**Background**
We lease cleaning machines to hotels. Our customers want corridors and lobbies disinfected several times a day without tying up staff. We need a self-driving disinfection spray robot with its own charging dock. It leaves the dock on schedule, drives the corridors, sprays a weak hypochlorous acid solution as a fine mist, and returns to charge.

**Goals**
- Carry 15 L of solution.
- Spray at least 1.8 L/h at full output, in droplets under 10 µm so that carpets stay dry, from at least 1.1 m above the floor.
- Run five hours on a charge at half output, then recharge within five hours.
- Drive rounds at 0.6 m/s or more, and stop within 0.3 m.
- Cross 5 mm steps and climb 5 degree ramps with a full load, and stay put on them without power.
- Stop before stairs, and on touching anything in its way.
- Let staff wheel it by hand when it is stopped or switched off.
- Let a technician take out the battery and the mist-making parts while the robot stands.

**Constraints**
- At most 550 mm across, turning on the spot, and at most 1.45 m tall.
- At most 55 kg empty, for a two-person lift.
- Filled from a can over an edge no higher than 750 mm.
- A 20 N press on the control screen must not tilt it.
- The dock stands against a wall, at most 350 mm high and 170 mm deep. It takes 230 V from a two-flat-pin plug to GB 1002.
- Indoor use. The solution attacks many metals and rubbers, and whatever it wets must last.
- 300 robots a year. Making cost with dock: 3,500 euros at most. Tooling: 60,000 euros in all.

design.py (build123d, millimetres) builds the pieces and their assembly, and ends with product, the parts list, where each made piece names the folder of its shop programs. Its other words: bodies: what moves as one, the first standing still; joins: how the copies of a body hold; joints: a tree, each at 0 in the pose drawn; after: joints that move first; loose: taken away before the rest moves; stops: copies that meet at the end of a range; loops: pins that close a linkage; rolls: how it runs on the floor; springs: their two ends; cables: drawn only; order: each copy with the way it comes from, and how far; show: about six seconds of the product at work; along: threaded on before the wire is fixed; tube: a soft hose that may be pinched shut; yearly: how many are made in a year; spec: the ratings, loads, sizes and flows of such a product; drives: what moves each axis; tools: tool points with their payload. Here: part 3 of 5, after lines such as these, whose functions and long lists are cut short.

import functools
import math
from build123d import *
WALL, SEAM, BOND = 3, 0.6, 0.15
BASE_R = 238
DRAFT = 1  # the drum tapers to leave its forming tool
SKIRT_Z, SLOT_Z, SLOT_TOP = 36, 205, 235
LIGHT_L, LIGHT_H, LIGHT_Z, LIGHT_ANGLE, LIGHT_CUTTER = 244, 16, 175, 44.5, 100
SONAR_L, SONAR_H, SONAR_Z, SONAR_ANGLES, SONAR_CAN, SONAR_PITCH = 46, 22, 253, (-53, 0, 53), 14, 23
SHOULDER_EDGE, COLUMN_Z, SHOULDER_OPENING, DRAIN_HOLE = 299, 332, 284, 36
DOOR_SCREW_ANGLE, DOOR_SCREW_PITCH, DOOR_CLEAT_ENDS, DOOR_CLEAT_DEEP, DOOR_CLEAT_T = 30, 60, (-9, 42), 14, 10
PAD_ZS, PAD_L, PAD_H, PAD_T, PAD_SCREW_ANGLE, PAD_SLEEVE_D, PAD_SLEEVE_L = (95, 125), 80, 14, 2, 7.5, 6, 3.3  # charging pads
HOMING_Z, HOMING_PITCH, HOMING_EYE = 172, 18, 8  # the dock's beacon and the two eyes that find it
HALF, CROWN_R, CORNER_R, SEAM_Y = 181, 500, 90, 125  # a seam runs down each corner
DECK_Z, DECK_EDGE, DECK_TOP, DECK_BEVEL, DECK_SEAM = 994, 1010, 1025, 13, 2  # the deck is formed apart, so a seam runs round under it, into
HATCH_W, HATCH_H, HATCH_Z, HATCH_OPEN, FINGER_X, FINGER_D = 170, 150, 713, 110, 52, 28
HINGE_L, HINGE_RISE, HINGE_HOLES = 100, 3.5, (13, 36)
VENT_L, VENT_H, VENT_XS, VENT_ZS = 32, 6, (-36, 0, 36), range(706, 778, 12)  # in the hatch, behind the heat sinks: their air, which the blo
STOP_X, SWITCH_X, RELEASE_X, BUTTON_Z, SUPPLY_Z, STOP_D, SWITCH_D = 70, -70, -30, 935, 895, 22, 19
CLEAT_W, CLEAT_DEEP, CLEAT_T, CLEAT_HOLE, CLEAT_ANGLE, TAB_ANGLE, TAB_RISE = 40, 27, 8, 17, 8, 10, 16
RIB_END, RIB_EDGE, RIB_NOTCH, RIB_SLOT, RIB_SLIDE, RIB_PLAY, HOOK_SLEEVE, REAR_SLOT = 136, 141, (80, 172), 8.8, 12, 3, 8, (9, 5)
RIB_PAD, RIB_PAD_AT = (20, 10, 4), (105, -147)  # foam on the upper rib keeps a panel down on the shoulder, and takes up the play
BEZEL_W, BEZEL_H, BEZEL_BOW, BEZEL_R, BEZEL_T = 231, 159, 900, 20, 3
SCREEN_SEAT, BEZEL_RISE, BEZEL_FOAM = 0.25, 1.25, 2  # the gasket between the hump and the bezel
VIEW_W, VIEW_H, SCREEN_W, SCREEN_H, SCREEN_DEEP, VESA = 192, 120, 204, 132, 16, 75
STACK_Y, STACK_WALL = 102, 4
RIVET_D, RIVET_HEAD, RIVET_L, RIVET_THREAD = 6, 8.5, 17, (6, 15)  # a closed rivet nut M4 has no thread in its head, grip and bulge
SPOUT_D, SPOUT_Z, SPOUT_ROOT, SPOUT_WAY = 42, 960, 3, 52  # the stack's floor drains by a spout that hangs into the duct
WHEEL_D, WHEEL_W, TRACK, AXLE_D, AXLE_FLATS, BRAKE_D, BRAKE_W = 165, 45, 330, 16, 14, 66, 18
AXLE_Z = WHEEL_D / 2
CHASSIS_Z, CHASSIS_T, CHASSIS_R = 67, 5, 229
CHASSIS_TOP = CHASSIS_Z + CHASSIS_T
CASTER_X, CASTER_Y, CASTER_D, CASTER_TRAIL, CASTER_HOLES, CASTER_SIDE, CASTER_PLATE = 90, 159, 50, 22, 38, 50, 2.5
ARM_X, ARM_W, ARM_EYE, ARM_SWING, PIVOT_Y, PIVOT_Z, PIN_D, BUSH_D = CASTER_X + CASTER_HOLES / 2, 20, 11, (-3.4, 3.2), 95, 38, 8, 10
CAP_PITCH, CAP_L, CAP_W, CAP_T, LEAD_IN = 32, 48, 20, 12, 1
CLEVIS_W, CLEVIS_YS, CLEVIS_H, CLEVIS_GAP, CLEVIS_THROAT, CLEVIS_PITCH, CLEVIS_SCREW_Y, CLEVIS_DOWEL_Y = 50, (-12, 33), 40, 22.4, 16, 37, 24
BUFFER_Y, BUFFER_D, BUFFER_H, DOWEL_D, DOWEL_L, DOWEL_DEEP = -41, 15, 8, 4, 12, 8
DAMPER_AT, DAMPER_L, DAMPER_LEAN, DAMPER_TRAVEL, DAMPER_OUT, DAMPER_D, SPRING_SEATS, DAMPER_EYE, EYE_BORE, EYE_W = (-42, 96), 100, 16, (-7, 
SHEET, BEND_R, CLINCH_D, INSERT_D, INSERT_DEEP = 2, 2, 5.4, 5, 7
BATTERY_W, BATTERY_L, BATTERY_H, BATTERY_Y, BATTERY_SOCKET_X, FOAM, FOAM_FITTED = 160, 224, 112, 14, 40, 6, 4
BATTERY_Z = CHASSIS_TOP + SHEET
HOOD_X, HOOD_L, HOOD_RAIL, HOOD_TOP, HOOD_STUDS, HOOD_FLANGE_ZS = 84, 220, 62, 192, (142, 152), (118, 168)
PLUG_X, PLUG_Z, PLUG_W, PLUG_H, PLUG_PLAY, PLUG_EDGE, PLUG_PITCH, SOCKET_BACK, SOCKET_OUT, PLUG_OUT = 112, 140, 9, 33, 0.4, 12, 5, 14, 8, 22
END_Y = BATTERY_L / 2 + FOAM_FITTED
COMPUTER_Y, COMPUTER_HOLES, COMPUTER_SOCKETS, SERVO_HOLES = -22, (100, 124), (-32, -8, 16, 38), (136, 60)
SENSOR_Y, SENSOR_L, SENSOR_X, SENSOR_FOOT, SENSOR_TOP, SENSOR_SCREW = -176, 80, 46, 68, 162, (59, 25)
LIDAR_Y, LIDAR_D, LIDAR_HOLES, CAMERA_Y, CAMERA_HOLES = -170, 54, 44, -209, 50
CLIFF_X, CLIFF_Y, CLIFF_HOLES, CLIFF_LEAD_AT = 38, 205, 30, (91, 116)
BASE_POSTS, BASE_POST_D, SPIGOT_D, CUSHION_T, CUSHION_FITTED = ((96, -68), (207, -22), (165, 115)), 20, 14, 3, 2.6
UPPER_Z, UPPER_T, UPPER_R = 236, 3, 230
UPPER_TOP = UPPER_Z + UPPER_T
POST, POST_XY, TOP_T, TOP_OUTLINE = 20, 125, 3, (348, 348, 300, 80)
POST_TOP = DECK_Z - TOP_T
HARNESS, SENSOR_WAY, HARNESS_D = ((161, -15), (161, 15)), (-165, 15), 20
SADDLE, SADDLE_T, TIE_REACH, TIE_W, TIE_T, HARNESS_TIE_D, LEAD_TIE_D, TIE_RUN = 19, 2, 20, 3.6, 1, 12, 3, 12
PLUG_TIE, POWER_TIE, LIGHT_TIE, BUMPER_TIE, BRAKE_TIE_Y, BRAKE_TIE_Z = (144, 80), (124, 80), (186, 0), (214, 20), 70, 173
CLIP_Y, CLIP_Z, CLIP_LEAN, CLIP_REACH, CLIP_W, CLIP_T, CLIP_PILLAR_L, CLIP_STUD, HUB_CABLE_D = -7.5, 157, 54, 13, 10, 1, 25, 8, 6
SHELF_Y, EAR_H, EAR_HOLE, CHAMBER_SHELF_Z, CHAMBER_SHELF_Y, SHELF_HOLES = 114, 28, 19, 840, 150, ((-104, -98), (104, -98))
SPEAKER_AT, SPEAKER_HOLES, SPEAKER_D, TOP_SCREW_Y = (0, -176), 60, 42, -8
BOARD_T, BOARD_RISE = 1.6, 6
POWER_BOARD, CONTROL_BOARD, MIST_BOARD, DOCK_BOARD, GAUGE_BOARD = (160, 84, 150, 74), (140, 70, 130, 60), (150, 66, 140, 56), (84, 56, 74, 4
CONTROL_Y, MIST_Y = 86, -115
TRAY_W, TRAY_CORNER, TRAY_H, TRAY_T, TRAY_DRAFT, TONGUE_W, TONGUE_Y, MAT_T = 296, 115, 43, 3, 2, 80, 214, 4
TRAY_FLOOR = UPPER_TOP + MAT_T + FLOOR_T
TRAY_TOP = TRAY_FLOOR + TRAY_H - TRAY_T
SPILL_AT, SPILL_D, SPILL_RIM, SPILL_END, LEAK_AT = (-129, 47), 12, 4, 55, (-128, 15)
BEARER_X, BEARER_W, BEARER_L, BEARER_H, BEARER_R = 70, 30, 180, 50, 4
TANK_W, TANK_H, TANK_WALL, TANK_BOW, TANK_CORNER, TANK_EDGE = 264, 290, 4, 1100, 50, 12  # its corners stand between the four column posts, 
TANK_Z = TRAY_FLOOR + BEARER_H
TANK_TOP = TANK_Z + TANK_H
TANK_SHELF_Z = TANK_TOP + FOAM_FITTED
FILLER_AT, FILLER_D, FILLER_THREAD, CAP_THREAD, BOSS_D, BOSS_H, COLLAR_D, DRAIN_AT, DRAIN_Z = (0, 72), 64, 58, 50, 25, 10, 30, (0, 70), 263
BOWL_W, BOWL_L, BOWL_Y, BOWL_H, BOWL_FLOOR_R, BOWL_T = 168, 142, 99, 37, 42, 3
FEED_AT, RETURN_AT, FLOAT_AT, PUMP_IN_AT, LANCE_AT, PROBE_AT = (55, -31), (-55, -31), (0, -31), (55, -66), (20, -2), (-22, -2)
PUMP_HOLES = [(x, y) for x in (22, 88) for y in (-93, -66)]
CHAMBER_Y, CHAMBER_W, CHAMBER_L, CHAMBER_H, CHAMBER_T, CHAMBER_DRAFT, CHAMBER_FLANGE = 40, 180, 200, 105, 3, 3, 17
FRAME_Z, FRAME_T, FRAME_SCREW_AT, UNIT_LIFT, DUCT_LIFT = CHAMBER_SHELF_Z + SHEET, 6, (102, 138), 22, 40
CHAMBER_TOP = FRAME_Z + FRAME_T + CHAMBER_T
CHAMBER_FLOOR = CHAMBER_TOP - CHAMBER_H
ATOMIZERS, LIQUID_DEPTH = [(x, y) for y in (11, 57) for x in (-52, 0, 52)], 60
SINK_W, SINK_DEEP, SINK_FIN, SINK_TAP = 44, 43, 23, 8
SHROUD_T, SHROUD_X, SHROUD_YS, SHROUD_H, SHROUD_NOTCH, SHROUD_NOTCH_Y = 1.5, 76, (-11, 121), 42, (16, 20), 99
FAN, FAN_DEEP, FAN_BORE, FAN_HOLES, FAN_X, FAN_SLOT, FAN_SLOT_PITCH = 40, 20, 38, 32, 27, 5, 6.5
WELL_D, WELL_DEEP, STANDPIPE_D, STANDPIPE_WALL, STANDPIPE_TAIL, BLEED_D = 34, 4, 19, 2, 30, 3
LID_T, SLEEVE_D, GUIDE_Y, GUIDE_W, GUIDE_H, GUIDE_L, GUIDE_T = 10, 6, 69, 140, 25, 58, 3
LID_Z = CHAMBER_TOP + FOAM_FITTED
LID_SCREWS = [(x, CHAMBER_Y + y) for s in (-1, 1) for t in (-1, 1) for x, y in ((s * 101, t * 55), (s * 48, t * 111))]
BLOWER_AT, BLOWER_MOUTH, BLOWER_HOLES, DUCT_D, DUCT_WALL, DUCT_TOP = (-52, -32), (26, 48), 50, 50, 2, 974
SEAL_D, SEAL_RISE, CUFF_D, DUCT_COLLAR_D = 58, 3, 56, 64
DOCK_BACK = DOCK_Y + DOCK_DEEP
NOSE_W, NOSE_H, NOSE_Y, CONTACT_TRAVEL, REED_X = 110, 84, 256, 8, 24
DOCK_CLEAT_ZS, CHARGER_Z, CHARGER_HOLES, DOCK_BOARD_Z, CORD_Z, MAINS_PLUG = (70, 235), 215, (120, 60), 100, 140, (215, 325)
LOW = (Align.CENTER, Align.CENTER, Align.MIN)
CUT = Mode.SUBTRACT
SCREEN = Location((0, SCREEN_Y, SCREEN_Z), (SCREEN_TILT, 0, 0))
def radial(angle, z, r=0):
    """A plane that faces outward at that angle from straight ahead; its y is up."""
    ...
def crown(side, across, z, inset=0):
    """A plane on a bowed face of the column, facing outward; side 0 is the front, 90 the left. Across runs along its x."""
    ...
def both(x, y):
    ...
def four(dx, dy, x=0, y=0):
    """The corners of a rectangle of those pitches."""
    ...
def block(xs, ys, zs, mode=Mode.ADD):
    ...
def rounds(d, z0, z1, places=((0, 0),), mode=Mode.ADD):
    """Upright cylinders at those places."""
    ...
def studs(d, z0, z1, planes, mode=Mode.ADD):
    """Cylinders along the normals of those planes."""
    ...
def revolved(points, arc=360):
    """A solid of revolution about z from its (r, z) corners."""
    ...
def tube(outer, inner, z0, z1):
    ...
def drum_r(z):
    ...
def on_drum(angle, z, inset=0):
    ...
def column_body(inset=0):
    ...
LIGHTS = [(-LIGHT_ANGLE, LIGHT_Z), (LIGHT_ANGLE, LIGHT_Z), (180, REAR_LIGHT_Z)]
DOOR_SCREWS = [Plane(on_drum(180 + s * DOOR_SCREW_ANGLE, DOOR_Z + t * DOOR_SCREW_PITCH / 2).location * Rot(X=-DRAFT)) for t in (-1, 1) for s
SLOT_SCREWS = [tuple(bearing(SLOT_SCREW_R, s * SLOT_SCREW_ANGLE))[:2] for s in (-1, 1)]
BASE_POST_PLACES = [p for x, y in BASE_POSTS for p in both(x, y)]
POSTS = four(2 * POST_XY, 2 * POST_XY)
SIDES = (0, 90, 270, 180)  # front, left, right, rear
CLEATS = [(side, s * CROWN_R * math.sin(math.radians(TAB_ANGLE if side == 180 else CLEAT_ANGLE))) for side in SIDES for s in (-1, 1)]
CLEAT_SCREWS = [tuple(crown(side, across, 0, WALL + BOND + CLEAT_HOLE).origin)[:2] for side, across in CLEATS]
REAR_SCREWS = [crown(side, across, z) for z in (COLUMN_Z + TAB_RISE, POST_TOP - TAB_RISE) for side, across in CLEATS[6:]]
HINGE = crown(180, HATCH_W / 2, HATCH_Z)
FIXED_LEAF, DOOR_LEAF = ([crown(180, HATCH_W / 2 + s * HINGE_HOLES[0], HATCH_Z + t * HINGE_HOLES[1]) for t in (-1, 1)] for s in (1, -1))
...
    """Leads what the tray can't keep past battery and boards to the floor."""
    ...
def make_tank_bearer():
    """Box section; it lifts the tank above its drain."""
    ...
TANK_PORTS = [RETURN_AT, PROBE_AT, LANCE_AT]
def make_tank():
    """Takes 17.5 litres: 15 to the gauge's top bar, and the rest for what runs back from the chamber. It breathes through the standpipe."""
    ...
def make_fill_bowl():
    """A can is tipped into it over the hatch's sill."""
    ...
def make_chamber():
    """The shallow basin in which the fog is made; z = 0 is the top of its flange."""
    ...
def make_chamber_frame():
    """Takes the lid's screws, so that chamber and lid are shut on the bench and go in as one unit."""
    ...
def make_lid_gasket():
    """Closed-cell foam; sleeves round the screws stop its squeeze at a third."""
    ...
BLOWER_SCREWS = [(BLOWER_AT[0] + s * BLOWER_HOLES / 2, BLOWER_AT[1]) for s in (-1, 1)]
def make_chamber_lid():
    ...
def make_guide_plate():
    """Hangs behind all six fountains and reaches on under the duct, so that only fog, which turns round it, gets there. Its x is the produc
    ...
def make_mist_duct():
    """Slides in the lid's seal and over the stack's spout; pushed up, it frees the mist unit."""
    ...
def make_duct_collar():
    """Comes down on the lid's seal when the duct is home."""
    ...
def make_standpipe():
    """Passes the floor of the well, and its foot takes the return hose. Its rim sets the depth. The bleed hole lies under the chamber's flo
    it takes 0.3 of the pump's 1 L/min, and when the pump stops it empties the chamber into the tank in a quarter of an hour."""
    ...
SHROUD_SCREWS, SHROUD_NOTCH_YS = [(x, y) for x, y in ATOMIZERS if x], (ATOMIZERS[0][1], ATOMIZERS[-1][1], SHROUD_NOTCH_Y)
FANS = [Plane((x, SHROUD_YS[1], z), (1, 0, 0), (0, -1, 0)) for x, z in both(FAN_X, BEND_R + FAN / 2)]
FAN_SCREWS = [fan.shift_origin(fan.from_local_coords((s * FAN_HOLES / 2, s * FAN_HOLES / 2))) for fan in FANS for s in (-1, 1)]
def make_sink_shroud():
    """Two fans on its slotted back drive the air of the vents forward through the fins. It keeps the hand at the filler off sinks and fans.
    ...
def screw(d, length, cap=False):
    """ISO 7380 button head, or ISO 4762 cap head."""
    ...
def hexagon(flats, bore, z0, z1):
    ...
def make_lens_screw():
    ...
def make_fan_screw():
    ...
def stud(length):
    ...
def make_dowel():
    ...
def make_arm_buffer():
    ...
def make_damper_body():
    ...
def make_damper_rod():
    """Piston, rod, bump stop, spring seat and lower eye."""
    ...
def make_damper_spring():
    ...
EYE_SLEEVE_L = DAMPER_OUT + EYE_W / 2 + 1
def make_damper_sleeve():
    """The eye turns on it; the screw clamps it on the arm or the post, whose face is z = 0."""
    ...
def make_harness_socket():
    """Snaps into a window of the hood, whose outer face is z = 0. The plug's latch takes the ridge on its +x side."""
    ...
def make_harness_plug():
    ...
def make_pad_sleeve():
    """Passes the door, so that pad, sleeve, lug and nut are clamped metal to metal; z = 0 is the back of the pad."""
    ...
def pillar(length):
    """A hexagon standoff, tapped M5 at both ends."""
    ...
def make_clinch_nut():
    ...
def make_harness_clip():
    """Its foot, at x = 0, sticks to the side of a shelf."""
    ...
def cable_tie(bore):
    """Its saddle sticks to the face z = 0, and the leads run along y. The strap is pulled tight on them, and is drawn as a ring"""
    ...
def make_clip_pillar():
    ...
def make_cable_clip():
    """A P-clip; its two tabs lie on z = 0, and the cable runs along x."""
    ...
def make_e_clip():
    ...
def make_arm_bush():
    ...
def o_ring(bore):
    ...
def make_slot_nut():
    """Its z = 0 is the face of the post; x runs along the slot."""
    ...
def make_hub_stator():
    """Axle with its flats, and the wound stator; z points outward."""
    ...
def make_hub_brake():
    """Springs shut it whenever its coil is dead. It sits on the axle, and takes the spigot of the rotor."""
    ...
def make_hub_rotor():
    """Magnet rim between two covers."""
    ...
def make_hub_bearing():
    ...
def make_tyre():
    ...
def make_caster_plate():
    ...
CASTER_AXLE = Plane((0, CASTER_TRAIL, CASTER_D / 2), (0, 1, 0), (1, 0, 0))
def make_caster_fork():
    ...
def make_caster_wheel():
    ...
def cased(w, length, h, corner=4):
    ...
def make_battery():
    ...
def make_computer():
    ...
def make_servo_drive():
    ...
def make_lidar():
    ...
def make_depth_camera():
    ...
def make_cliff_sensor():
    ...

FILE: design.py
def barrel_sensor(front, back):
    """An M12 barrel with a collar; z = 0 is the face that it is mounted on."""
    with BuildPart() as p:
        rounds(12, -back, front)
        add(hexagon(17, 12, 0, 4))
    return p.part


def make_homing_receiver():
    """Bonded behind the service door, whose outside is z = 0."""
    with BuildPart() as p:
        block((-15, 15), (-7, 7), (-WALL - 12, -WALL - 0.55))
        rounds(HOMING_EYE, -WALL - 1, -0.3, both(HOMING_PITCH / 2, 0))
        block((-6, 6), (-3, 3), (-WALL - 17, -WALL - 12))  # socket
    return p.part


def make_rib_pad():
    with BuildPart() as p:
        Box(*RIB_PAD, align=(Align.CENTER, Align.CENTER, Align.MIN))
    return p.part


def make_filter_mat():
    """Lies behind the vents, and keeps dust and falling fog out of the column."""
    with BuildPart() as p:
        add(column_body(WALL))
        add(column_body(WALL + 5), mode=CUT)
        block((VENT_XS[0] - VENT_L / 2 - 4, VENT_XS[-1] + VENT_L / 2 + 4), (0, HALF), (VENT_ZS[0] - 10, VENT_ZS[-1] + 10), Mode.INTERSECT)
    return p.part


def make_sonar():
    r = drum_r(SONAR_Z)
    with BuildPart() as p:
        block((-21, 21), (11 - r, 15 - r), (SONAR_Z - 10, SONAR_Z + 10))
        block((-6, 6), (15 - r, 20 - r), (SONAR_Z - 3, SONAR_Z + 3))  # socket
        studs(SONAR_CAN, -11, -1, CANS)
    return p.part


def make_light_strip():
    arc = 2 * math.degrees(math.asin((LIGHT_L / 2 - 10) / drum_r(LIGHT_Z)))
    r = drum_r(LIGHT_Z - 4) - 2.2
    with BuildPart() as p:
        add(Rot(Z=-90 - arc / 2) * revolved([(r - 3.5, LIGHT_Z - 4), (r, LIGHT_Z - 4), (r, LIGHT_Z + 4), (r - 3.5, LIGHT_Z + 4)], arc))
    return p.part


def make_screen():
    with BuildPart() as p:
        add(Pos(Z=-SCREEN_DEEP) * cased(SCREEN_W, SCREEN_H, SCREEN_DEEP + BEZEL_RISE, 5))
        add(cased(VIEW_W, VIEW_H, BEZEL_RISE + BEZEL_T - 0.2, 1))
        rounds(4, -SCREEN_DEEP, 8 - SCREEN_DEEP, both(VESA / 2, 0), CUT)
        block((54, 94), (-5, 5), (-SCREEN_DEEP - 5, -SCREEN_DEEP))  # socket
    return p.part


def make_microphone():
    return revolved([(0, 0), (8, 0), (8, -3), (5, -3), (5, -8), (0, -8)])


def make_speaker():
    with BuildPart() as p:
        add(cased(50, SPEAKER_HOLES + 10, 2, 8))
        add(revolved([(0, 2), (23, 2), (14, 11), (14, 18), (0, 18)]))
        rounds(4.5, 0, 2, [(0, s * SPEAKER_HOLES / 2) for s in (-1, 1)], CUT)
    return p.part


def make_stop_button():
    return revolved([(0, -42), (10.5, -42), (10.5, -14), (STOP_D / 2, -14), (STOP_D / 2, 0), (14.5, 0), (14.5, 6), (9, 7), (9, 13), (19, 14), (20, 19), (15, 23), (0, 25)])


def make_power_switch():
    return revolved([(0, -32), (9, -32), (9, -14), (SWITCH_D / 2, -14), (SWITCH_D / 2, 0), (11, 0), (10.5, 2), (7.5, 2), (7.5, 1.5), (0, 1.5)])


def make_supply_socket():
    """Takes the plug of an outside 24 V supply round its pin."""
    return revolved([(0, -32), (9, -32), (9, -14), (SWITCH_D / 2, -14), (SWITCH_D / 2, 0), (11, 0), (10.5, 2), (3.2, 2), (3.2, -9), (1.05, -9), (1.05, 0), (0, 0)])


def hinge_leaf(side):
    """In the plane of the seam: x runs toward the fixed leaf (side 1), y along the pin."""
    seats = [Plane(HINGE.location.inverse() * s.location) for s in (FIXED_LEAF if side > 0 else DOOR_LEAF)]
    pin, third = Plane((0, 0, HINGE_RISE), z_dir=(0, 1, 0)), HINGE_L / 6
    spans = [(-HINGE_L / 2, -third - 0.1), (third + 0.1, HINGE_L / 2)] if side > 0 else [(-third, third)]
    with BuildPart() as p:
        with Locations(seats[0].location * Pos(Y=HINGE_HOLES[1])):
            block((-side * 9.4, side * 8), (-HINGE_L / 2, HINGE_L / 2), (0, 1.5))
            for span in spans:
                block((-side * 13, 0), span, (0, 1.5))
        for span in spans:
            studs(6, *span, [pin])
        studs(3 if side > 0 else 3.06, -HINGE_L / 2, HINGE_L / 2, [pin], Mode.ADD if side > 0 else CUT)
        if side < 0:  # a lug that meets the fixed leaf when the hatch is open
            with Locations(Location((0, 0, HINGE_RISE), (0, -HATCH_OPEN + 0.4, 0))):
                block((2, 7), (-third, third), (-2.1, -0.6))
        studs(4.5, -1, 2, seats, CUT)
    return p.part


CATCH = crown(180, -HATCH_W / 2 - 1, HATCH_Z, WALL + BOND)


def make_magnet_catch():
    """Bonded behind the panel; its x runs toward the hatch."""
    with BuildPart() as p:
        block((-16, -1), (-18, 18), (-9, -0.25))
        block((-1, 16), (-18, 18), (-9, -1.25))
    return p.part


def make_finger_pull():
    """A blind cup that shuts the hatch's finger hole; the finger hooks behind its lip."""
    r = FINGER_D / 2
    return revolved([(0, -16), (r - 0.6, -16), (r - 0.05, -8), (r + 0.5, -WALL - 0.3), (r - 0.05, -WALL - 0.3), (r - 0.05, 0), (r + 2, 0), (r + 1.5, 1.2), (r - 4, 1.2), (r - 4, -1), (r - 1.5, -1), (r - 2, -14.5), (0, -14.5)])


def make_strike_plate():
    with BuildPart() as p:
        block((3, 15), (-15, 15), (-1.25, -0.25))
    return p.part


def make_filler_neck():
    """An O-ring in its face seals the bowl."""
    r, bore = FILLER_D / 2, FILLER_THREAD / 2
    return revolved([(bore, -TANK_WALL), (r, -TANK_WALL), (r, 0), (r + 8, 0), (r + 8, BOSS_H), (r + 3.5, BOSS_H), (r + 3.5, BOSS_H - 1.5), (r + 0.8, BOSS_H - 1.5), (r + 0.8, BOSS_H), (bore, BOSS_H)])


def make_filler_sleeve():
    """Screws the bowl down on the neck; z = 0 is the bowl's floor."""
    r, bore = FILLER_THREAD / 2, CAP_THREAD / 2
    return revolved([(bore, -17), (r, -17), (r, 0), (r + 7, 0), (r + 7, 0.8), (r + 3, 2), (bore, 2)])


def make_filler_cap():
    """A screw plug with a bar for the fingers; z = 0 is its seat."""
    r = CAP_THREAD / 2
    with BuildPart() as p:
        add(revolved([(r - 3, -8), (r, -8), (r, 0), (r + 6, 0), (r + 6, 3), (0, 3), (0, 0), (r - 3, 0)]))
        block((-r, r), (-3, 3), (3, 26))
    return p.part


def make_tank_boss():
    return revolved([(10, -TANK_WALL), (BOSS_D / 2, -TANK_WALL), (BOSS_D / 2, 0), (18, 0), (18, 3), (15, 3), (15, BOSS_H), (10, BOSS_H)])


def port_plug(bore):
    """Screws into a tank boss; z = 0 is its shoulder, in which an O-ring lies."""
    with BuildPart() as p:
        add(tube(COLLAR_D, bore, 0, 3))
        add(hexagon(24, bore, 3, 7))
        add(tube(20, bore, -12, 0))
        add(tube(27, 21.6, 0, 1.5), mode=CUT)
    return p.part


def hose_tail(bore, outer, stem=0):
    with BuildPart() as p:
        add(port_plug(bore))
        add(tube(outer, bore, 6, TAIL_L))
        if stem:
            add(tube(bore + 4, bore, -stem, 0))
            add(tube(18, bore, -stem, 24 - stem))
    return p.part


TAIL_L, STEM_L, SMALL_HOSE, DRAIN_HOSE, LARGE_HOSE = 28, TANK_H + BOSS_H - 12, (12, 8), (16, 12), (24, 19)


def make_level_probe():
    with BuildPart() as p:
        add(port_plug(8))
        rounds(12, 0, 14)
        rounds(8, -STEM_L, 0)
        rounds(18, -STEM_L, 26 - STEM_L)
    return p.part


DRAIN_L, UNDER_TANK = (DRAIN.origin.Y - DRAIN_AT[1]) / DRAIN.z_dir.Y, TANK_Z - BOSS_H
ELBOW = DRAIN.offset(-DRAIN_L)
DRAIN_HOSE_ENDS = (14 - DRAIN_L, -16)


def make_drain_elbow():
    """Swivels on its plug, which screws into the tank's floor; in the product's place."""
    with BuildPart() as p:
        add(Location((*DRAIN_AT, UNDER_TANK), (180, 0, 0)) * port_plug(12))
        rounds(20, ELBOW.origin.Z - 9, UNDER_TANK - 6, [DRAIN_AT])
        studs(DRAIN_HOSE[1], 0, 34, [ELBOW])
        rounds(12, ELBOW.origin.Z - 5, UNDER_TANK, [DRAIN_AT], CUT)
        studs(9, 0, 34, [ELBOW], CUT)
    return p.part


def make_drain_coupling():
    """Its valve stays shut until a hose is plugged in; z = 0 is the outside of the tray's tongue."""
    tail = DRAIN_HOSE[1] / 2
    return revolved([(4.5, -36), (tail, -36), (tail, -14), (8, -14), (8, 0), (12, 0), (12, 3), (11, 3), (11, 14), (7, 14), (7, 2), (0, 2), (0, -1), (4.5, -1)])


PUMP_H, PUMP_L = 46, 84


def make_pump():
    """In the product's x and y."""
    x = FEED_AT[0]
    with BuildPart() as p:
        block((x - 24, x + 24), (PUMP_IN_AT[1] - 12, FEED_AT[1] + 12), (2, PUMP_H))
        block((x - 39, x + 39), (PUMP_HOLES[0][1] - 6, PUMP_IN_AT[1] + 6), (0, 2))
        studs(42, 12, PUMP_L, [Plane((*PUMP_IN_AT, 23), z_dir=(0, -1, 0))])
        rounds(SMALL_HOSE[1], PUMP_H, PUMP_H + 22, [FEED_AT, PUMP_IN_AT])
        rounds(5, PUMP_H - 20, PUMP_H + 22, [FEED_AT, PUMP_IN_AT], CUT)
        studs(5, PUMP_IN_AT[1], FEED_AT[1], [Plane((x, 0, PUMP_H - 20), z_dir=(0, 1, 0))], CUT)
        rounds(4.5, 0, 2, PUMP_HOLES, CUT)
    return p.part


def bulkhead(d, bore, tail):
    """Comes up through the chamber's floor, whose underside is z = 0; an O-ring lies in its flange."""
    with BuildPart() as p:
        add(tube(d + 10, bore, -5, 0))
        add(tube(d, bore, 0, 12))
        add(tube(d + 7, d + 1.6, -1.5, 0), mode=CUT)
        if tail:
            add(tube(tail, bore, -27, -5))
    return p.part


def make_atomizer():
    """Glass-faced disc in its bulkhead, over the oscillator and heat sink."""
    with BuildPart() as p:
        add(bulkhead(24, 19, 0))
        rounds(20, -5, 8)
        block((-SINK_W / 2, SINK_W / 2), (-SINK_W / 2, SINK_W / 2), (-SINK_DEEP, -5))
        with Locations(*[(x, 0, -SINK_DEEP) for x in (-18, -12, -6, 6, 12, 18)]):
            Box(4, SINK_W, SINK_FIN, align=LOW, mode=CUT)
        rounds(4, -SINK_DEEP, SINK_TAP - SINK_DEEP, mode=CUT)
    return p.part


def make_sink_fan():
    """Blows toward +z; its blades are left undrawn"""
    with BuildPart() as p:
        add(cased(FAN, FAN, FAN_DEEP, 3))
        rounds(FAN_BORE, 0, FAN_DEEP, mode=CUT)
        rounds(20, 2, FAN_DEEP)
        for turn in (0, 90):
            with Locations(Location((0, 0, FAN_DEEP - 2), (0, 0, turn))):
                Box(FAN - 1, 2, 2, align=LOW)
        rounds(3.3, 0, FAN_DEEP, four(FAN_HOLES, FAN_HOLES), CUT)
    return p.part


def make_float_switch():
    """Goes down through the floor, whose top is z = 0."""
    with BuildPart() as p:
        add(bulkhead(12, 4, 0).rotate(Axis.X, 180))
        rounds(8, -12, LIQUID_DEPTH + 10)
        rounds(24, LIQUID_DEPTH - 24, LIQUID_DEPTH)
    return p.part


def make_blower():
    """Stands edgewise to the drawer's way; its inlet faces +x."""
    scroll = [Plane((0, 20, 52), z_dir=(1, 0, 0))]
    with BuildPart() as p:
        add(cased(BLOWER_HOLES + 12, BLOWER_MOUTH[1] + 14, 3))
        block((-16.5, 16.5), (-27, 27), (0, 52))
        studs(94, -16.5, 16.5, scroll)
        studs(86, -14, 14, scroll, CUT)
        studs(60, 0, 17, scroll, CUT)
        studs(36, -15, 8, scroll)
        block((-BLOWER_MOUTH[0] / 2, BLOWER_MOUTH[0] / 2), (-BLOWER_MOUTH[1] / 2, BLOWER_MOUTH[1] / 2), (0, 45), CUT)
        rounds(4.5, 0, 3, both(BLOWER_HOLES / 2, 0), CUT)
    return p.part


UNDER_CHAMBER = CHAMBER_FLOOR - CHAMBER_T
PUMP_TOP, BOSS_TOP = TANK_SHELF_Z + SHEET + PUMP_H, TANK_TOP + BOSS_H
FEED_ZS, RETURN_ZS = (PUMP_TOP + 2, UNDER_CHAMBER - 7), (BOSS_TOP + 8, UNDER_CHAMBER - WELL_DEEP - 4)
SUCTION_WAY, SUCTION_BEND, BOWL_Z, SHROUD_Z = Vector(PUMP_IN_AT) - Vector(LANCE_AT), 30, BOSS_TOP + BOWL_T, UNDER_CHAMBER - SINK_DEEP


def make_suction_hose():
    """Its x points from the lance to the pump."""
    span, top = SUCTION_WAY.length, PUMP_TOP + 23 + SUCTION_BEND
    with BuildPart() as p:
        with BuildLine(Plane.XZ):
            FilletPolyline((0, BOSS_TOP + 8), (0, top), (span, top), (span, PUMP_TOP + 2), radius=SUCTION_BEND)
        with BuildSketch(Plane.XY.offset(BOSS_TOP + 8)):
            Circle(SMALL_HOSE[0] / 2)
            Circle(SMALL_HOSE[1] / 2, mode=CUT)
        sweep()
    return p.part


def hose_clip(d):
    with BuildPart() as p:
        add(tube(d + 1.4, d - 0.4, 0, 7))
        block((-3, 3), (d / 2, d / 2 + 3), (0, 7))
    return p.part


def make_lid_seal():
    bore, r, top = DUCT_D / 2 - 0.3, SEAL_D / 2, LID_T + SEAL_RISE
    return revolved([(bore, 0), (r + 0.3, 0), (r + 0.3, LID_T + 0.2), (r + 1.2, LID_T + 0.2), (r - 1, top), (bore, top)])


def make_duct_cuff():
    """Grips the duct, whose rim is z = 0; its lip slides on the stack's spout."""
    bore, lip = DUCT_D / 2 - 0.3, SPOUT_D / 2 - 0.5
    return revolved([(bore, -20), (CUFF_D / 2, -20), (CUFF_D / 2, 2), (lip + 3, 8), (lip, 8), (lip, 3), (DUCT_D / 2 - DUCT_WALL, 0), (bore, 0)])


def make_rivet_nut():
    r, head, (start, end) = RIVET_D / 2 + 0.02, RIVET_HEAD / 2, RIVET_THREAD
    return revolved([(2.25, 0), (head, 0), (r, head - r), (r, RIVET_L), (0, RIVET_L), (0, end), (2, end), (2, start), (2.25, start)])


def grommet(hole, t):
    r = hole / 2
    return revolved([(r - 1.5, -0.9), (r + 1.5, -0.9), (r + 1.5, 0), (r + 0.1, 0), (r + 0.1, t), (r + 1.5, t), (r + 1.5, t + 1.5), (r - 1.5, t + 1.5)])


def make_leak_sensor():
    return revolved([(0, 0), (5, 0), (5, 9), (2.5, 12), (0, 12)])


def make_antenna():
    with BuildPart() as p:
        block((-5, 5), (-30, 30), (0, 1))
        block((-3, 3), (20, 28), (0, 4))
    return p.part

def make_dock_reed_switch():
    """z = 0 is the face of the dock's nose."""
    with BuildPart() as p:
        rounds(8, -20, 11)
        add(hexagon(13, 8, 0, 4))
    return p.part


def make_charger():
    with BuildPart() as p:
        add(cased(150, 90, 52, 6))
        rounds(4, 0, 8, four(*CHARGER_HOLES), CUT)
    return p.part


CONTACT_OUT = NOSE_Y - PAD_R - PAD_T


def make_contact_body():
    """z = 0 is the face of the dock's nose."""
    return revolved([(0, -34), (6, -34), (6, 0), (8.5, 0), (8.5, 3), (3.03, 3), (3.03, -6), (4.03, -6), (4.03, -26), (0, -26)])


def make_contact_plunger():
    out, back = CONTACT_OUT, -26 + CONTACT_TRAVEL / 2
    return revolved([(0, back), (4, back), (4, -6 - CONTACT_TRAVEL / 2), (3, -6 - CONTACT_TRAVEL / 2), (3, out - 5), (6, out - 5), (6, out - 1), (4, out), (0, out)])


def make_cord_gland():
    with BuildPart() as p:
        add(hexagon(19, 7.2, 0, 3.5))
        add(revolved([(3.6, -8), (8, -8), (8, 0), (7.6, 0), (7.6, 5.5), (10.6, 5.5), (10.6, 19), (7.6, 25), (3.6, 25)]))
    return p.part


def make_mains_plug():
    """Two flat pins to GB 1002; the cord enters at x = 0."""
    with BuildPart() as p:
        add(Pos(X=22) * cased(24, 26, 14, 4))
        block((0, 11), (-6, 6), (1, 13))
        for s in (-1, 1):
            block((34, 50), (s * 5.6, s * 7.1), (3.8, 10.2))
    return p.part


def foot(d, h):
    return revolved([(0, 0), (d / 2, 0), (0.42 * d, -h), (0, -h)])


# ================================================================ places
def up(places, z):
    return [Location((x, y, z)) for x, y in places]


def down(places, z):
    return [Location((x, y, z), (180, 0, 0)) for x, y in places]


def on(planes, out=0):
    return [p.offset(out).location for p in planes]


def behind(planes, deep):
    return [p.offset(-deep).location * Rot(X=180) for p in planes]


def cleats_at(z, which):
    return [crown(side, across, z, WALL + BOND).location * Rot(X=-90) * Rot(Z=180) for side, across in which]


def along_x(side, x, y, z):
    """z points outward on the robot's right (side -1) or left."""
    return Plane((side * x, y, z), (0, side, 0), (side, 0, 0)).location


def on_dock_plate(places, out=0):
    """z points forward from the inside of the dock's back."""
    return [Plane((x, DOCK_BACK - out, z), (1, 0, 0), (0, -1, 0)) for x, z in places]


HANDS = (-1, 1)
LIGHT_PLACES = [Rot(Z=angle) * Pos(0, drum_r(LIGHT_Z) - drum_r(z), z - LIGHT_Z) for angle, z in LIGHTS]
SONAR_PLACES = [Rot(Z=angle) for angle in SONAR_ANGLES]
SERVO, POWER = END_PLATES[0].offset(SHEET), END_PLATES[1].offset(SHEET + BOARD_RISE)
CONTROL = Plane((0, CONTROL_Y, HOOD_TOP + BOARD_RISE))
MIST = Plane((0, MIST_Y, CHAMBER_SHELF_Z + SHEET + BOARD_RISE))
LENS = GAUGE.offset(-WALL - 0.35)
LAMPS = LENS.offset(-LENS_T - LENS_BOSS - BOARD_T)
DOCK_PCB = on_dock_plate([(0, DOCK_BOARD_Z)], BOARD_RISE)[0]
pattern = lambda plane, places, out=0: [plane.location * Pos(x, y, out) for x, y in places]
BOARDS = [(POWER, POWER_BOARD), (MIST, MIST_BOARD), (DOCK_PCB, DOCK_BOARD), (CONTROL, CONTROL_BOARD)]
EARS = [Plane((s * EAR_X, y, z + EAR_HOLE), (0, 0, 1), (s, 0, 0)) for z in (TANK_SHELF_Z, CHAMBER_SHELF_Z) for s in HANDS for y in (-POST_XY, POST_XY)]
ANTENNA = Plane(behind([on_drum(200, 155)], WALL + BOND)[0] * Rot(X=-DRAFT) * Rot(Z=180))
PADS = [Pos(0, -back, z) for back, z in zip(PAD_BACKS, PAD_ZS)]
CONTACTS = [radial(0, z, -NOSE_Y) for z in PAD_ZS]
SMALL_CLIPS = [(*LANCE_AT, BOSS_TOP + 14), (*PUMP_IN_AT, PUMP_TOP + 8), (*FEED_AT, PUMP_TOP + 8), (*FEED_AT, UNDER_CHAMBER - 20)]
DOOR_CLEATS = [p.offset(-WALL - BOND).location * Rot(X=-90) * Rot(Z=180) * Rot(Y=180 * (k % 2)) * Pos(Z=-DOOR_CLEAT_T / 2) for k, p in enumerate(DOOR_SCREWS)]
CLINCH_NUTS = (down(COMPUTER_SCREWS, HOOD_TOP - SHEET) + behind(END_SCREWS, SHEET) + [p * Rot(X=180) for p in pattern(END_PLATES[0], four(*SERVO_HOLES))] + down(PUMP_HOLES, TANK_SHELF_Z)
               + behind(REAR_SCREWS, WALL + BOND + SHEET) + up(TOP_SCREWS, DECK_Z + SHEET))
# The right panel's ribs are turned over, so that both side panels slide forward to hook on.
RIBS = [Rot(Z=side) * Pos(Z=z) * Rot(Y=180 * (side == 270)) * Pos(Z=-CLEAT_T / 2) for side in SIDES[:3] for z in (COLUMN_Z + CLEAT_T / 2, POST_TOP - RIB_PLAY - CLEAT_T / 2)]
PAD_SEATS = [Plane(pad * radial(180 + s * PAD_SCREW_ANGLE, 0, PAD_R).location) for pad in PADS for s in HANDS]
AHEAD_SEATS = [Plane(place * AHEAD.location) for place in AHEAD_PLACES]
DOCK_CLEATS = [Plane((s * DOCK_CLEAT_X, DOCK_BACK, z), (0, 0, -s), (0, -1, 0)).location for z in DOCK_CLEAT_ZS for s in HANDS]
HUBS = [along_x(s, TRACK / 2, 0, AXLE_Z) for s in HANDS]
DAMPERS = [Location(DAMPER_HEAD + (s * (ARM_FACE + DAMPER_OUT), 0, 0), (DAMPER_LEAN, 0, 0)) for s in HANDS]
DAMPER_SEATS = [Plane(along_x(s, ARM_FACE, eye.Y, eye.Z)) for eye in (DAMPER_FOOT, DAMPER_HEAD) for s in HANDS]
SOCKETS = [Plane((s * PLUG_X, BATTERY_Y + END_Y, PLUG_Z), (s, 0, 0), (0, 1, 0)) for s in HANDS]
CLIP_SEATS = [Plane(along_x(s, ARM_FACE, DAMPER_HEAD.Y + CLIP_Y, CLIP_Z)) for s in HANDS]
CABLE_CLIPS = [place * Rot(Z=s * CLIP_LEAN) for s, place in zip(HANDS, on(CLIP_SEATS, CLIP_PILLAR_L))]
SHROUD = Pos(Z=SHROUD_Z)
CAP_Z = AXLE_Z - AXLE_FLATS / 2 - CAP_T


def copies(piece, places):
    return [place * piece for place in places]


if __name__ == "__main__":
    assembly = Compound(children=[
        # chassis and running gear
        Pos(Z=CHASSIS_Z) * make_chassis(),  # Chassis-1
        *copies(make_caster_plate(), up(CASTERS, 0)),  # Caster plate
        *copies(make_caster_fork(), up(CASTERS, 0)),  # Caster fork
        *copies(make_caster_wheel(), [c * CASTER_AXLE.location for c in up(CASTERS, 0)]),  # Caster wheel
        *copies(screw(5, 8), down(CASTER_SCREWS, CHASSIS_Z - CASTER_PLATE)),  # Caster screw
        *copies(make_caster_seat(), [Location((x, y, CHASSIS_Z), (0, 0, 180 * (x < 0))) for x, y in CASTERS[2:]]),  # Caster seat
        *copies(screw(5, 16), down(TAIL_SCREWS, CHASSIS_Z - CASTER_PLATE)),  # Tail screw
        *copies(make_cliff_sensor(), down(both(CLIFF_X, CLIFF_Y), CHASSIS_Z)),  # Cliff sensor
        *copies(screw(4, 6), down(CLIFF_SCREWS, CHASSIS_Z - 2)),  # Cliff screw
        *copies(grommet(8, CHASSIS_T), up(CLIFF_LEADS, CHASSIS_Z)),  # Cliff grommet
        *copies(make_clevis(), [p * Rot(Z=180) for p in up(both(ARM_X, PIVOT_Y), CHASSIS_Z)]),  # Clevis
        *copies(make_dowel(), up(CLEVIS_DOWELS, CHASSIS_Z - DOWEL_DEEP)),  # Clevis dowel
        *copies(screw(5, 16), up(CLEVIS_SCREWS, CHASSIS_TOP)),  # Clevis screw
        *copies(make_drive_arm(), [along_x(1, s * ARM_X, 0, 0) for s in HANDS]),  # Drive arm
        *copies(make_arm_bush(), [along_x(t, t * s * ARM_X + ARM_W / 2, PIVOT_Y, PIVOT_Z) for s in HANDS for t in HANDS]),  # Arm bush
        *copies(make_pivot_pin(), [along_x(s, ARM_X - CLEVIS_W / 2, PIVOT_Y, PIVOT_Z) for s in HANDS]),  # Pivot pin
        *copies(make_e_clip(), [along_x(s, ARM_X - CLEVIS_W / 2 + PIN_GROOVE[0] + 0.05, PIVOT_Y, PIVOT_Z) * Rot(Z=90) for s in HANDS]),  # Pin clip
        *copies(make_hub_stator(), HUBS),  # Hub stator
        *copies(make_hub_brake(), HUBS),  # Hub brake
        *copies(make_hub_rotor(), HUBS),  # Hub rotor
        *copies(make_hub_bearing(), [h * Pos(Z=s * 14.5) for h in HUBS for s in HANDS]),  # Hub bearing
        *copies(make_tyre(), HUBS),  # Tyre
        *copies(make_axle_cap(), up(both(ARM_X, 0), CAP_Z)),  # Axle cap
        *copies(screw(5, 25, True), down(four(2 * ARM_X, CAP_PITCH), CAP_Z)),  # Axle screw
        *copies(make_arm_buffer(), up(BUFFERS, CHASSIS_TOP)),  # Arm buffer
        *copies(make_damper_post(), up(DAMPER_POSTS, CHASSIS_TOP)),  # Damper post
        *copies(screw(5, 16), down(DAMPER_POST_SCREWS, CHASSIS_Z)),  # Damper post screw
        *copies(make_damper_body(), DAMPERS),  # Damper body
        *copies(make_damper_rod(), DAMPERS),  # Damper rod
        *copies(make_damper_spring(), [d * Pos(Z=-SPRING_SEATS[1]) for d in DAMPERS]),  # Damper spring
        *copies(make_damper_sleeve(), on(DAMPER_SEATS)),  # Damper sleeve
        *copies(screw(5, 25), on(DAMPER_SEATS, EYE_SLEEVE_L)),  # Damper screw
        *copies(make_clip_pillar(), on(CLIP_SEATS)),  # Clip pillar
        *copies(make_cable_clip(), CABLE_CLIPS),  # Cable clip
        *copies(screw(4, 8), on(CLIP_SEATS, CLIP_PILLAR_L + 2 * CLIP_T)),  # Clip screw
        # supply, computers and sensors in the base
        Pos(0, BATTERY_Y, BATTERY_Z) * make_battery(),  # Battery-1
        Pos(Y=BATTERY_Y) * make_battery_hood(),  # Battery hood-1
        *copies(stud(16), down(HOOD_NUTS, BATTERY_Z)),  # Hood stud
        *copies(hexagon(8, 5, 0, 6), down(HOOD_NUTS, CHASSIS_Z)),  # Hood nut
        *copies(make_harness_socket(), on(SOCKETS)),  # Harness socket
        *copies(make_harness_plug(), on(SOCKETS)),  # Harness plug
        *copies(make_end_plate(), on(END_PLATES)),  # End plate
        *copies(screw(4, 6), on(END_SCREWS, SHEET)),  # End plate screw
        *copies(make_foam_pad(), [p * Rot(Z=90) for p in on(END_PLATES, -FOAM)] + up(both(106, -10), TANK_SHELF_Z - FOAM)),  # Foam pad
        *copies(make_clinch_nut(), CLINCH_NUTS),  # Clinch nut
        Pos(0, COMPUTER_Y, HOOD_TOP) * make_computer(),  # Computer-1
        *copies(screw(4, 6), up(COMPUTER_SCREWS, HOOD_TOP + 2)),  # Computer screw
        SERVO.location * make_servo_drive(),  # Servo drive-1
        *copies(screw(4, 6), pattern(SERVO, four(*SERVO_HOLES), 2)),  # Servo drive screw
        *copies(tube(4.2, 3, 0, 8), [p for plane, size in BOARDS for p in pattern(plane, four(*size[2:]), -BOARD_RISE - SHEET)]),  # Board standoff
        POWER.location * make_power_board(),  # Power board-1
        CONTROL.location * make_controller_board(),  # Controller board-1
        *copies(screw(3, 6), [p for plane, size in BOARDS for p in pattern(plane, four(*size[2:]), BOARD_T)]),  # Board screw
        Pos(*SPEAKER_AT, CHASSIS_TOP) * make_speaker(),  # Speaker-1
        *copies(screw(4, 6), up(SPEAKER_SCREWS, CHASSIS_TOP + 2)),  # Speaker screw
        Pos(Y=SENSOR_Y) * make_sensor_bracket(),  # Sensor bracket-1
        Pos(0, LIDAR_Y, SENSOR_TOP) * make_lidar(),  # Lidar scanner-1
        Pos(0, CAMERA_Y, SENSOR_TOP) * make_depth_camera(),  # Depth camera-1
        *copies(screw(4, 8), down([(x, y + SENSOR_Y) for x, y in SENSOR_HOLES], SENSOR_TOP - SHEET)),  # Sensor screw
        *copies(screw(5, 8), up(SENSOR_SCREWS, CHASSIS_TOP + SHEET)),  # Bracket screw
        *copies(make_base_post(), up(BASE_POST_PLACES, CHASSIS_TOP)),  # Base post
        *copies(screw(6, 16), down(BASE_POST_PLACES, CHASSIS_Z) + up(BASE_POST_PLACES, UPPER_TOP)),  # Base post screw
        *copies(tube(BASE_POST_D + 2, SPIGOT_D - 0.5, 0, CUSHION_T), up(BASE_POST_PLACES, SLOT_TOP - WALL - (CUSHION_T + CUSHION_FITTED) / 2)),  # Skirt cushion
        *copies(pillar(130), up(SLOT_SCREWS, CHASSIS_TOP)),  # Skirt pillar
        *copies(screw(5, 12), down(SLOT_SCREWS, CHASSIS_Z)),  # Pillar screw
        # skirt
        Location() * make_skirt(),  # Skirt-1
        *copies(screw(5, 12), up(SLOT_SCREWS, SLOT_Z)),  # Slot screw
        *copies(make_diffuser(), LIGHT_PLACES),  # Diffuser
        *copies(make_light_strip(), LIGHT_PLACES),  # Light strip
        *copies(make_door_cleat(), DOOR_CLEATS),  # Door cleat
        *copies(tube(INSERT_D, 4, -6, 0), on(DOOR_SCREWS, -WALL - BOND) + up(BLOWER_SCREWS, LID_Z + LID_T)),  # Small insert
        Location() * make_service_door(),  # Service door-1
        *copies(screw(4, 8), on(DOOR_SCREWS)),  # Door screw
        *copies(make_charging_pad(), PADS),  # Charging pad
        *copies(make_pad_sleeve(), behind(PAD_SEATS, 0)),  # Pad sleeve
        *copies(screw(4, 16), on(PAD_SEATS, PAD_T)),  # Pad screw
        *copies(hexagon(7, 4, 0, 5), behind(PAD_SEATS, PAD_SLEEVE_L + 1.5)),  # Pad nut
        HOMING.location * make_homing_receiver(),  # Homing receiver-1
        behind([on_drum(180 + math.degrees(REED_X / BASE_R), sum(PAD_ZS) / 2)], WALL + BOND)[0] * Rot(X=-DRAFT) * revolved([(0, 0), (7.5, 0), (7.5, 5), (0, 5)]),  # Dock magnet-1
        ANTENNA.location * make_antenna(),  # Antenna-1
        Rot(Z=-0.5) * make_bumper(),  # Bumper-1
        *copies(cable_tie(HARNESS_TIE_D), down([*both(*PLUG_TIE), POWER_TIE], SLOT_TOP - WALL)),  # Harness tie
        *copies(cable_tie(LEAD_TIE_D), down([*both(*LIGHT_TIE), BUMPER_TIE], SLOT_TOP - WALL) + [along_x(s, HOOD_X, BRAKE_TIE_Y, BRAKE_TIE_Z) * Rot(Z=90) for s in HANDS]),  # Lead tie
        # column frame
        Pos(Z=UPPER_Z) * make_upper_plate(),  # Upper plate-1
        *copies(grommet(HARNESS_D, UPPER_T), up([*HARNESS, SENSOR_WAY], UPPER_Z)),  # Harness grommet
        *copies(make_cliff_bracket(), AHEAD_PLACES),  # Cliff bracket
        *copies(screw(4, 6), up(AHEAD_SCREWS, UPPER_TOP + SHEET)),  # Cliff bracket screw
        *copies(barrel_sensor(14, 24), on(AHEAD_SEATS)),  # Front cliff sensor
        *copies(hexagon(18, 12, 0, 6), behind(AHEAD_SEATS, SHEET) + behind([BEACON], WALL)),  # Sensor nut
        *copies(stud(12), up(CLEAT_SCREWS, UPPER_Z)),  # Pillar stud
        *copies(pillar(90), up(CLEAT_SCREWS, UPPER_TOP)),  # Shoulder pillar
        *copies(make_column_post(), up(POSTS, UPPER_TOP)),  # Column post
        *copies(screw(5, 16), down(POSTS, UPPER_Z) + up(POSTS, DECK_Z)),  # Column post screw
        *copies(make_slot_nut(), on(EARS)),  # Slot nut
        *copies(tube(10, 5.3, 0, 1), on(EARS, SHEET)),  # Shelf washer
        *copies(screw(5, 12), on(EARS, SHEET + 1)),  # Shelf screw
        Pos(Z=TANK_SHELF_Z) * make_tank_shelf(),  # Tank shelf-1
        Pos(Z=CHAMBER_SHELF_Z) * make_chamber_shelf(),  # Chamber shelf-1
        *copies(grommet(HARNESS_D, SHEET), up(SHELF_HOLES, CHAMBER_SHELF_Z)),  # Shelf grommet
        *copies(make_harness_clip(), [Pos(EAR_X + SHEET, y, z + 16) for z in (TANK_SHELF_Z, CHAMBER_SHELF_Z) for _, y in HARNESS]),  # Harness clip
        Pos(Z=POST_TOP) * make_top_plate(),  # Top plate-1
        MIST.location * make_mist_board(),  # Mist board-1
        # tank and pump
        Pos(Z=UPPER_TOP) * make_tray_mat(),  # Tray mat-1
        Pos(Z=TRAY_TOP) * make_drip_tray(),  # Drip tray-1
        Pos(*SPILL_AT, SPILL_END) * make_spill_pipe(),  # Spill pipe-1
        Pos(*LEAK_AT, TRAY_FLOOR) * make_leak_sensor(),  # Leak sensor-1
        *copies(make_tank_bearer(), up(both(BEARER_X, 0), TRAY_FLOOR + BEARER_H / 2)),  # Tank bearer
        Pos(Z=TANK_Z) * make_tank(),  # Tank-1
        Pos(*FILLER_AT, TANK_TOP) * make_filler_neck(),  # Filler neck-1
        Pos(*FILLER_AT, BOSS_TOP - 0.75) * o_ring(66),  # Bowl seal-1
        Pos(*FILLER_AT, BOWL_Z) * make_fill_bowl(),  # Fill bowl-1
        Pos(*FILLER_AT, BOWL_Z) * make_filler_sleeve(),  # Filler sleeve-1
        Pos(*FILLER_AT, BOWL_Z + 2) * make_filler_cap(),  # Filler cap-1
        *copies(make_tank_boss(), up(TANK_PORTS, TANK_TOP) + down([DRAIN_AT], TANK_Z)),  # Tank boss
        *copies(o_ring(22), up(TANK_PORTS, BOSS_TOP + 0.75) + up([DRAIN_AT], UNDER_TANK - 0.75)),  # Port seal
        Pos(*RETURN_AT, BOSS_TOP) * hose_tail(15, LARGE_HOSE[1]),  # Return tail-1
        Pos(*LANCE_AT, BOSS_TOP) * hose_tail(5, SMALL_HOSE[1], STEM_L),  # Suction lance-1
        Pos(*PROBE_AT, BOSS_TOP) * make_level_probe(),  # Level probe-1
        Location() * make_drain_elbow(),  # Drain elbow-1
        DRAIN.location * tube(*DRAIN_HOSE, *DRAIN_HOSE_ENDS),  # Drain hose-1
        *copies(hose_clip(DRAIN_HOSE[0]), [DRAIN.offset(at).location * Rot(Z=90) for at in (DRAIN_HOSE_ENDS[0] + 6, DRAIN_HOSE_ENDS[1] - 13)]),  # Drain hose clip
        DRAIN.offset(0.1).location * make_drain_coupling(),  # Drain coupling-1
        behind([DRAIN], TRAY_T)[0] * hexagon(20, 16, 0, 4),  # Drain nut-1
        Pos(Z=TANK_SHELF_Z + SHEET) * make_pump(),  # Pump-1
        *copies(screw(4, 6), up(PUMP_HOLES, TANK_SHELF_Z + SHEET + 2)),  # Pump screw
        Plane(LANCE_AT, SUCTION_WAY, (0, 0, 1)).location * make_suction_hose(),  # Suction hose-1
        Pos(*FEED_AT) * tube(*SMALL_HOSE, *FEED_ZS),  # Feed hose-1
        Pos(*RETURN_AT) * tube(*LARGE_HOSE, *RETURN_ZS),  # Return hose-1
        *copies(hose_clip(SMALL_HOSE[0]), [Pos(*p) for p in SMALL_CLIPS]),  # Small hose clip
        *copies(hose_clip(LARGE_HOSE[0]), [Pos(*RETURN_AT, z) for z in (BOSS_TOP + 14, UNDER_CHAMBER - 20)]),  # Large hose clip
        # mist chamber
        Pos(0, CHAMBER_Y, FRAME_Z) * make_chamber_frame(),  # Chamber frame-1
        *copies(screw(4, 6), down(FRAME_SCREWS, CHAMBER_SHELF_Z)),  # Frame screw
        Pos(0, CHAMBER_Y, CHAMBER_TOP) * make_chamber(),  # Chamber-1
        *copies(make_atomizer(), up(ATOMIZERS, UNDER_CHAMBER)),  # Atomizer
        SHROUD * make_sink_shroud(),  # Sink shroud-1
        *copies(screw(4, 8), down(SHROUD_SCREWS, SHROUD_Z - SHROUD_T)),  # Shroud screw
        *copies(make_sink_fan(), [SHROUD * p for p in on(FANS)]),  # Sink fan
        *copies(make_fan_screw(), [SHROUD * p for p in behind(FAN_SCREWS, SHROUD_T)]),  # Fan screw
        Pos(*FEED_AT, UNDER_CHAMBER) * bulkhead(12, 5, SMALL_HOSE[1]),  # Feed fitting-1
        Pos(*FLOAT_AT, CHAMBER_FLOOR) * make_float_switch(),  # Float switch-1
        *copies(o_ring(26), up(ATOMIZERS, UNDER_CHAMBER - 0.75)),  # Large seal
        *copies(o_ring(14), [Pos(*FEED_AT, UNDER_CHAMBER - 0.75), Pos(*FLOAT_AT, CHAMBER_FLOOR + 0.75)]),  # Small seal
        *copies(hexagon(30, 24, 0, 6), up(ATOMIZERS, CHAMBER_FLOOR)),  # Large ring nut
        *copies(hexagon(18, 12, 0, 6), up([FEED_AT], CHAMBER_FLOOR) + down([FLOAT_AT], UNDER_CHAMBER)),  # Small ring nut
        Pos(*RETURN_AT, CHAMBER_FLOOR - STANDPIPE_TAIL) * make_standpipe(),  # Standpipe-1
        Pos(0, CHAMBER_Y, CHAMBER_TOP - (FOAM - FOAM_FITTED) / 2) * make_lid_gasket(),  # Lid gasket-1

        *copies(tube(SLEEVE_D, 4.3, 0, CHAMBER_T + FOAM_FITTED + LID_T), up(LID_SCREWS, CHAMBER_TOP - CHAMBER_T)),  # Lid sleeve
        Pos(0, CHAMBER_Y, LID_Z) * make_chamber_lid(),  # Chamber lid-1
        Pos(0, GUIDE_Y, LID_Z) * TURNED * make_guide_plate(),  # Guide plate-1
        Pos(0, STACK_Y, LID_Z) * make_lid_seal(),  # Lid seal-1
        Pos(0, STACK_Y, LID_Z) * make_mist_duct(),  # Mist duct-1
        Pos(0, STACK_Y, LID_Z + LID_T + SEAL_RISE) * make_duct_collar(),  # Duct collar-1
        Pos(0, STACK_Y, DUCT_TOP) * make_duct_cuff(),  # Duct cuff-1
        *copies(screw(4, 22), up(LID_SCREWS, LID_Z + LID_T)),  # Lid screw
        Pos(*BLOWER_AT, LID_Z + LID_T) * make_blower(),  # Blower-1
        *copies(screw(4, 8), up(BLOWER_SCREWS, LID_Z + LID_T + 3)),  # Blower screw
        # shoulder, column and deck
        Location() * make_shoulder(),  # Shoulder-1
        *copies(make_sonar_insert(), SONAR_PLACES),  # Sonar insert
        *copies(make_sonar(), SONAR_PLACES),  # Sonar
        Location() * make_front_panel(),  # Front panel-1
        Location() * make_left_panel(),  # Left panel-1
        Location() * make_right_panel(),  # Right panel-1
        Location() * make_rear_panel(),  # Rear panel-1
        *copies(make_panel_rib(), RIBS),  # Panel rib
        *copies(make_rib_pad(), [Rot(Z=side) * p for side in SIDES[:3] for p in up(both(*RIB_PAD_AT), POST_TOP - RIB_PLAY)]),  # Rib pad
        *copies(make_cleat(), cleats_at(DECK_Z, CLEATS) + DOCK_CLEATS),  # Cleat
        *copies(tube(6, 5, -8, 0), down(CLEAT_SCREWS, DECK_Z) + behind(on_dock_plate(DOCK_SCREWS), 0)),  # Cleat insert
        *copies(make_rear_tab(), [c * Rot(Z=90) for c in cleats_at(COLUMN_Z, CLEATS[6:])] + [c * Rot(Z=90) * Rot(X=180) for c in cleats_at(POST_TOP, CLEATS[6:])]),  # Rear tab
        *copies(screw(5, 12, True), up(CLEAT_SCREWS[:6], COLUMN_Z)),  # Cleat screw
        *copies(tube(8.5, 5.3, 0, HOOK_SLEEVE), down(CLEAT_SCREWS[:6], POST_TOP)),  # Hook sleeve
        *copies(screw(5, 20, True), down(CLEAT_SCREWS[:6], POST_TOP - HOOK_SLEEVE)),  # Hook screw
        *copies(screw(5, 12), up(CLEAT_SCREWS[6:], COLUMN_Z + SHEET) + down(CLEAT_SCREWS[6:], POST_TOP - SHEET)),  # Tab screw
        *copies(screw(4, 8), on(REAR_SCREWS)),  # Rear panel screw
        Location() * make_filter_mat(),  # Filter mat-1
        *copies(make_microphone(), on(MICS, -WALL - BOND)),  # Microphone
        LENS.location * make_gauge_lens(),  # Gauge lens-1
        LAMPS.location * make_gauge_board(),  # Gauge board-1
        *copies(make_lens_screw(), [p * Rot(X=180) for p in pattern(LAMPS, [(0, s * GAUGE_BOARD[3] / 2) for s in HANDS])]),  # Lens screw
        STOP.location * make_stop_button(),  # Stop button-1
        *copies(hexagon(27, 22, 0, 5), behind([STOP], WALL + 0.2)),  # Stop button nut
        SWITCH.location * make_power_switch(),  # Power switch-1
        *copies(hexagon(22, 19, 0, 3), behind([SWITCH], WALL + 0.14)),  # Power switch nut
        RELEASE.location * make_power_switch(),  # Brake release button-1
        *copies(hexagon(22, 19, 0, 3), behind([RELEASE], WALL + 0.14)),  # Brake release nut
        SUPPLY.location * make_supply_socket(),  # Supply socket-1
        *copies(hexagon(22, 19, 0, 3), behind([SUPPLY], WALL + 0.14)),  # Supply socket nut
        Location() * make_hatch(),  # Hatch-1
        FINGER.location * make_finger_pull(),  # Finger pull-1
        HINGE.location * hinge_leaf(1),  # Fixed hinge leaf-1
        HINGE.location * hinge_leaf(-1),  # Hatch hinge leaf-1
        *copies(screw(4, 12), on(FIXED_LEAF + DOOR_LEAF, 1.5)),  # Hinge screw
        *copies(hexagon(7, 4, 0, 5), behind(FIXED_LEAF + DOOR_LEAF, WALL + 0.02)),  # Hinge nut
        CATCH.location * make_magnet_catch(),  # Magnet catch-1
        CATCH.location * make_strike_plate(),  # Strike plate-1
        Location() * make_deck(),  # Deck-1
        SCREEN * Pos(Z=(BEZEL_RISE - SCREEN_SEAT - BEZEL_FOAM) / 2) * make_bezel_gasket(),  # Bezel gasket-1
        SCREEN * Pos(Z=BEZEL_RISE) * make_bezel(),  # Bezel-1
        SCREEN * make_screen(),  # Touch screen-1
        TURNED * make_screen_bracket(),  # Screen bracket-1
        *copies(screw(4, 8), SCREEN_SCREWS + down(TOP_SCREWS, POST_TOP)),  # Screen screw
        Location() * make_stack(),  # Stack-1
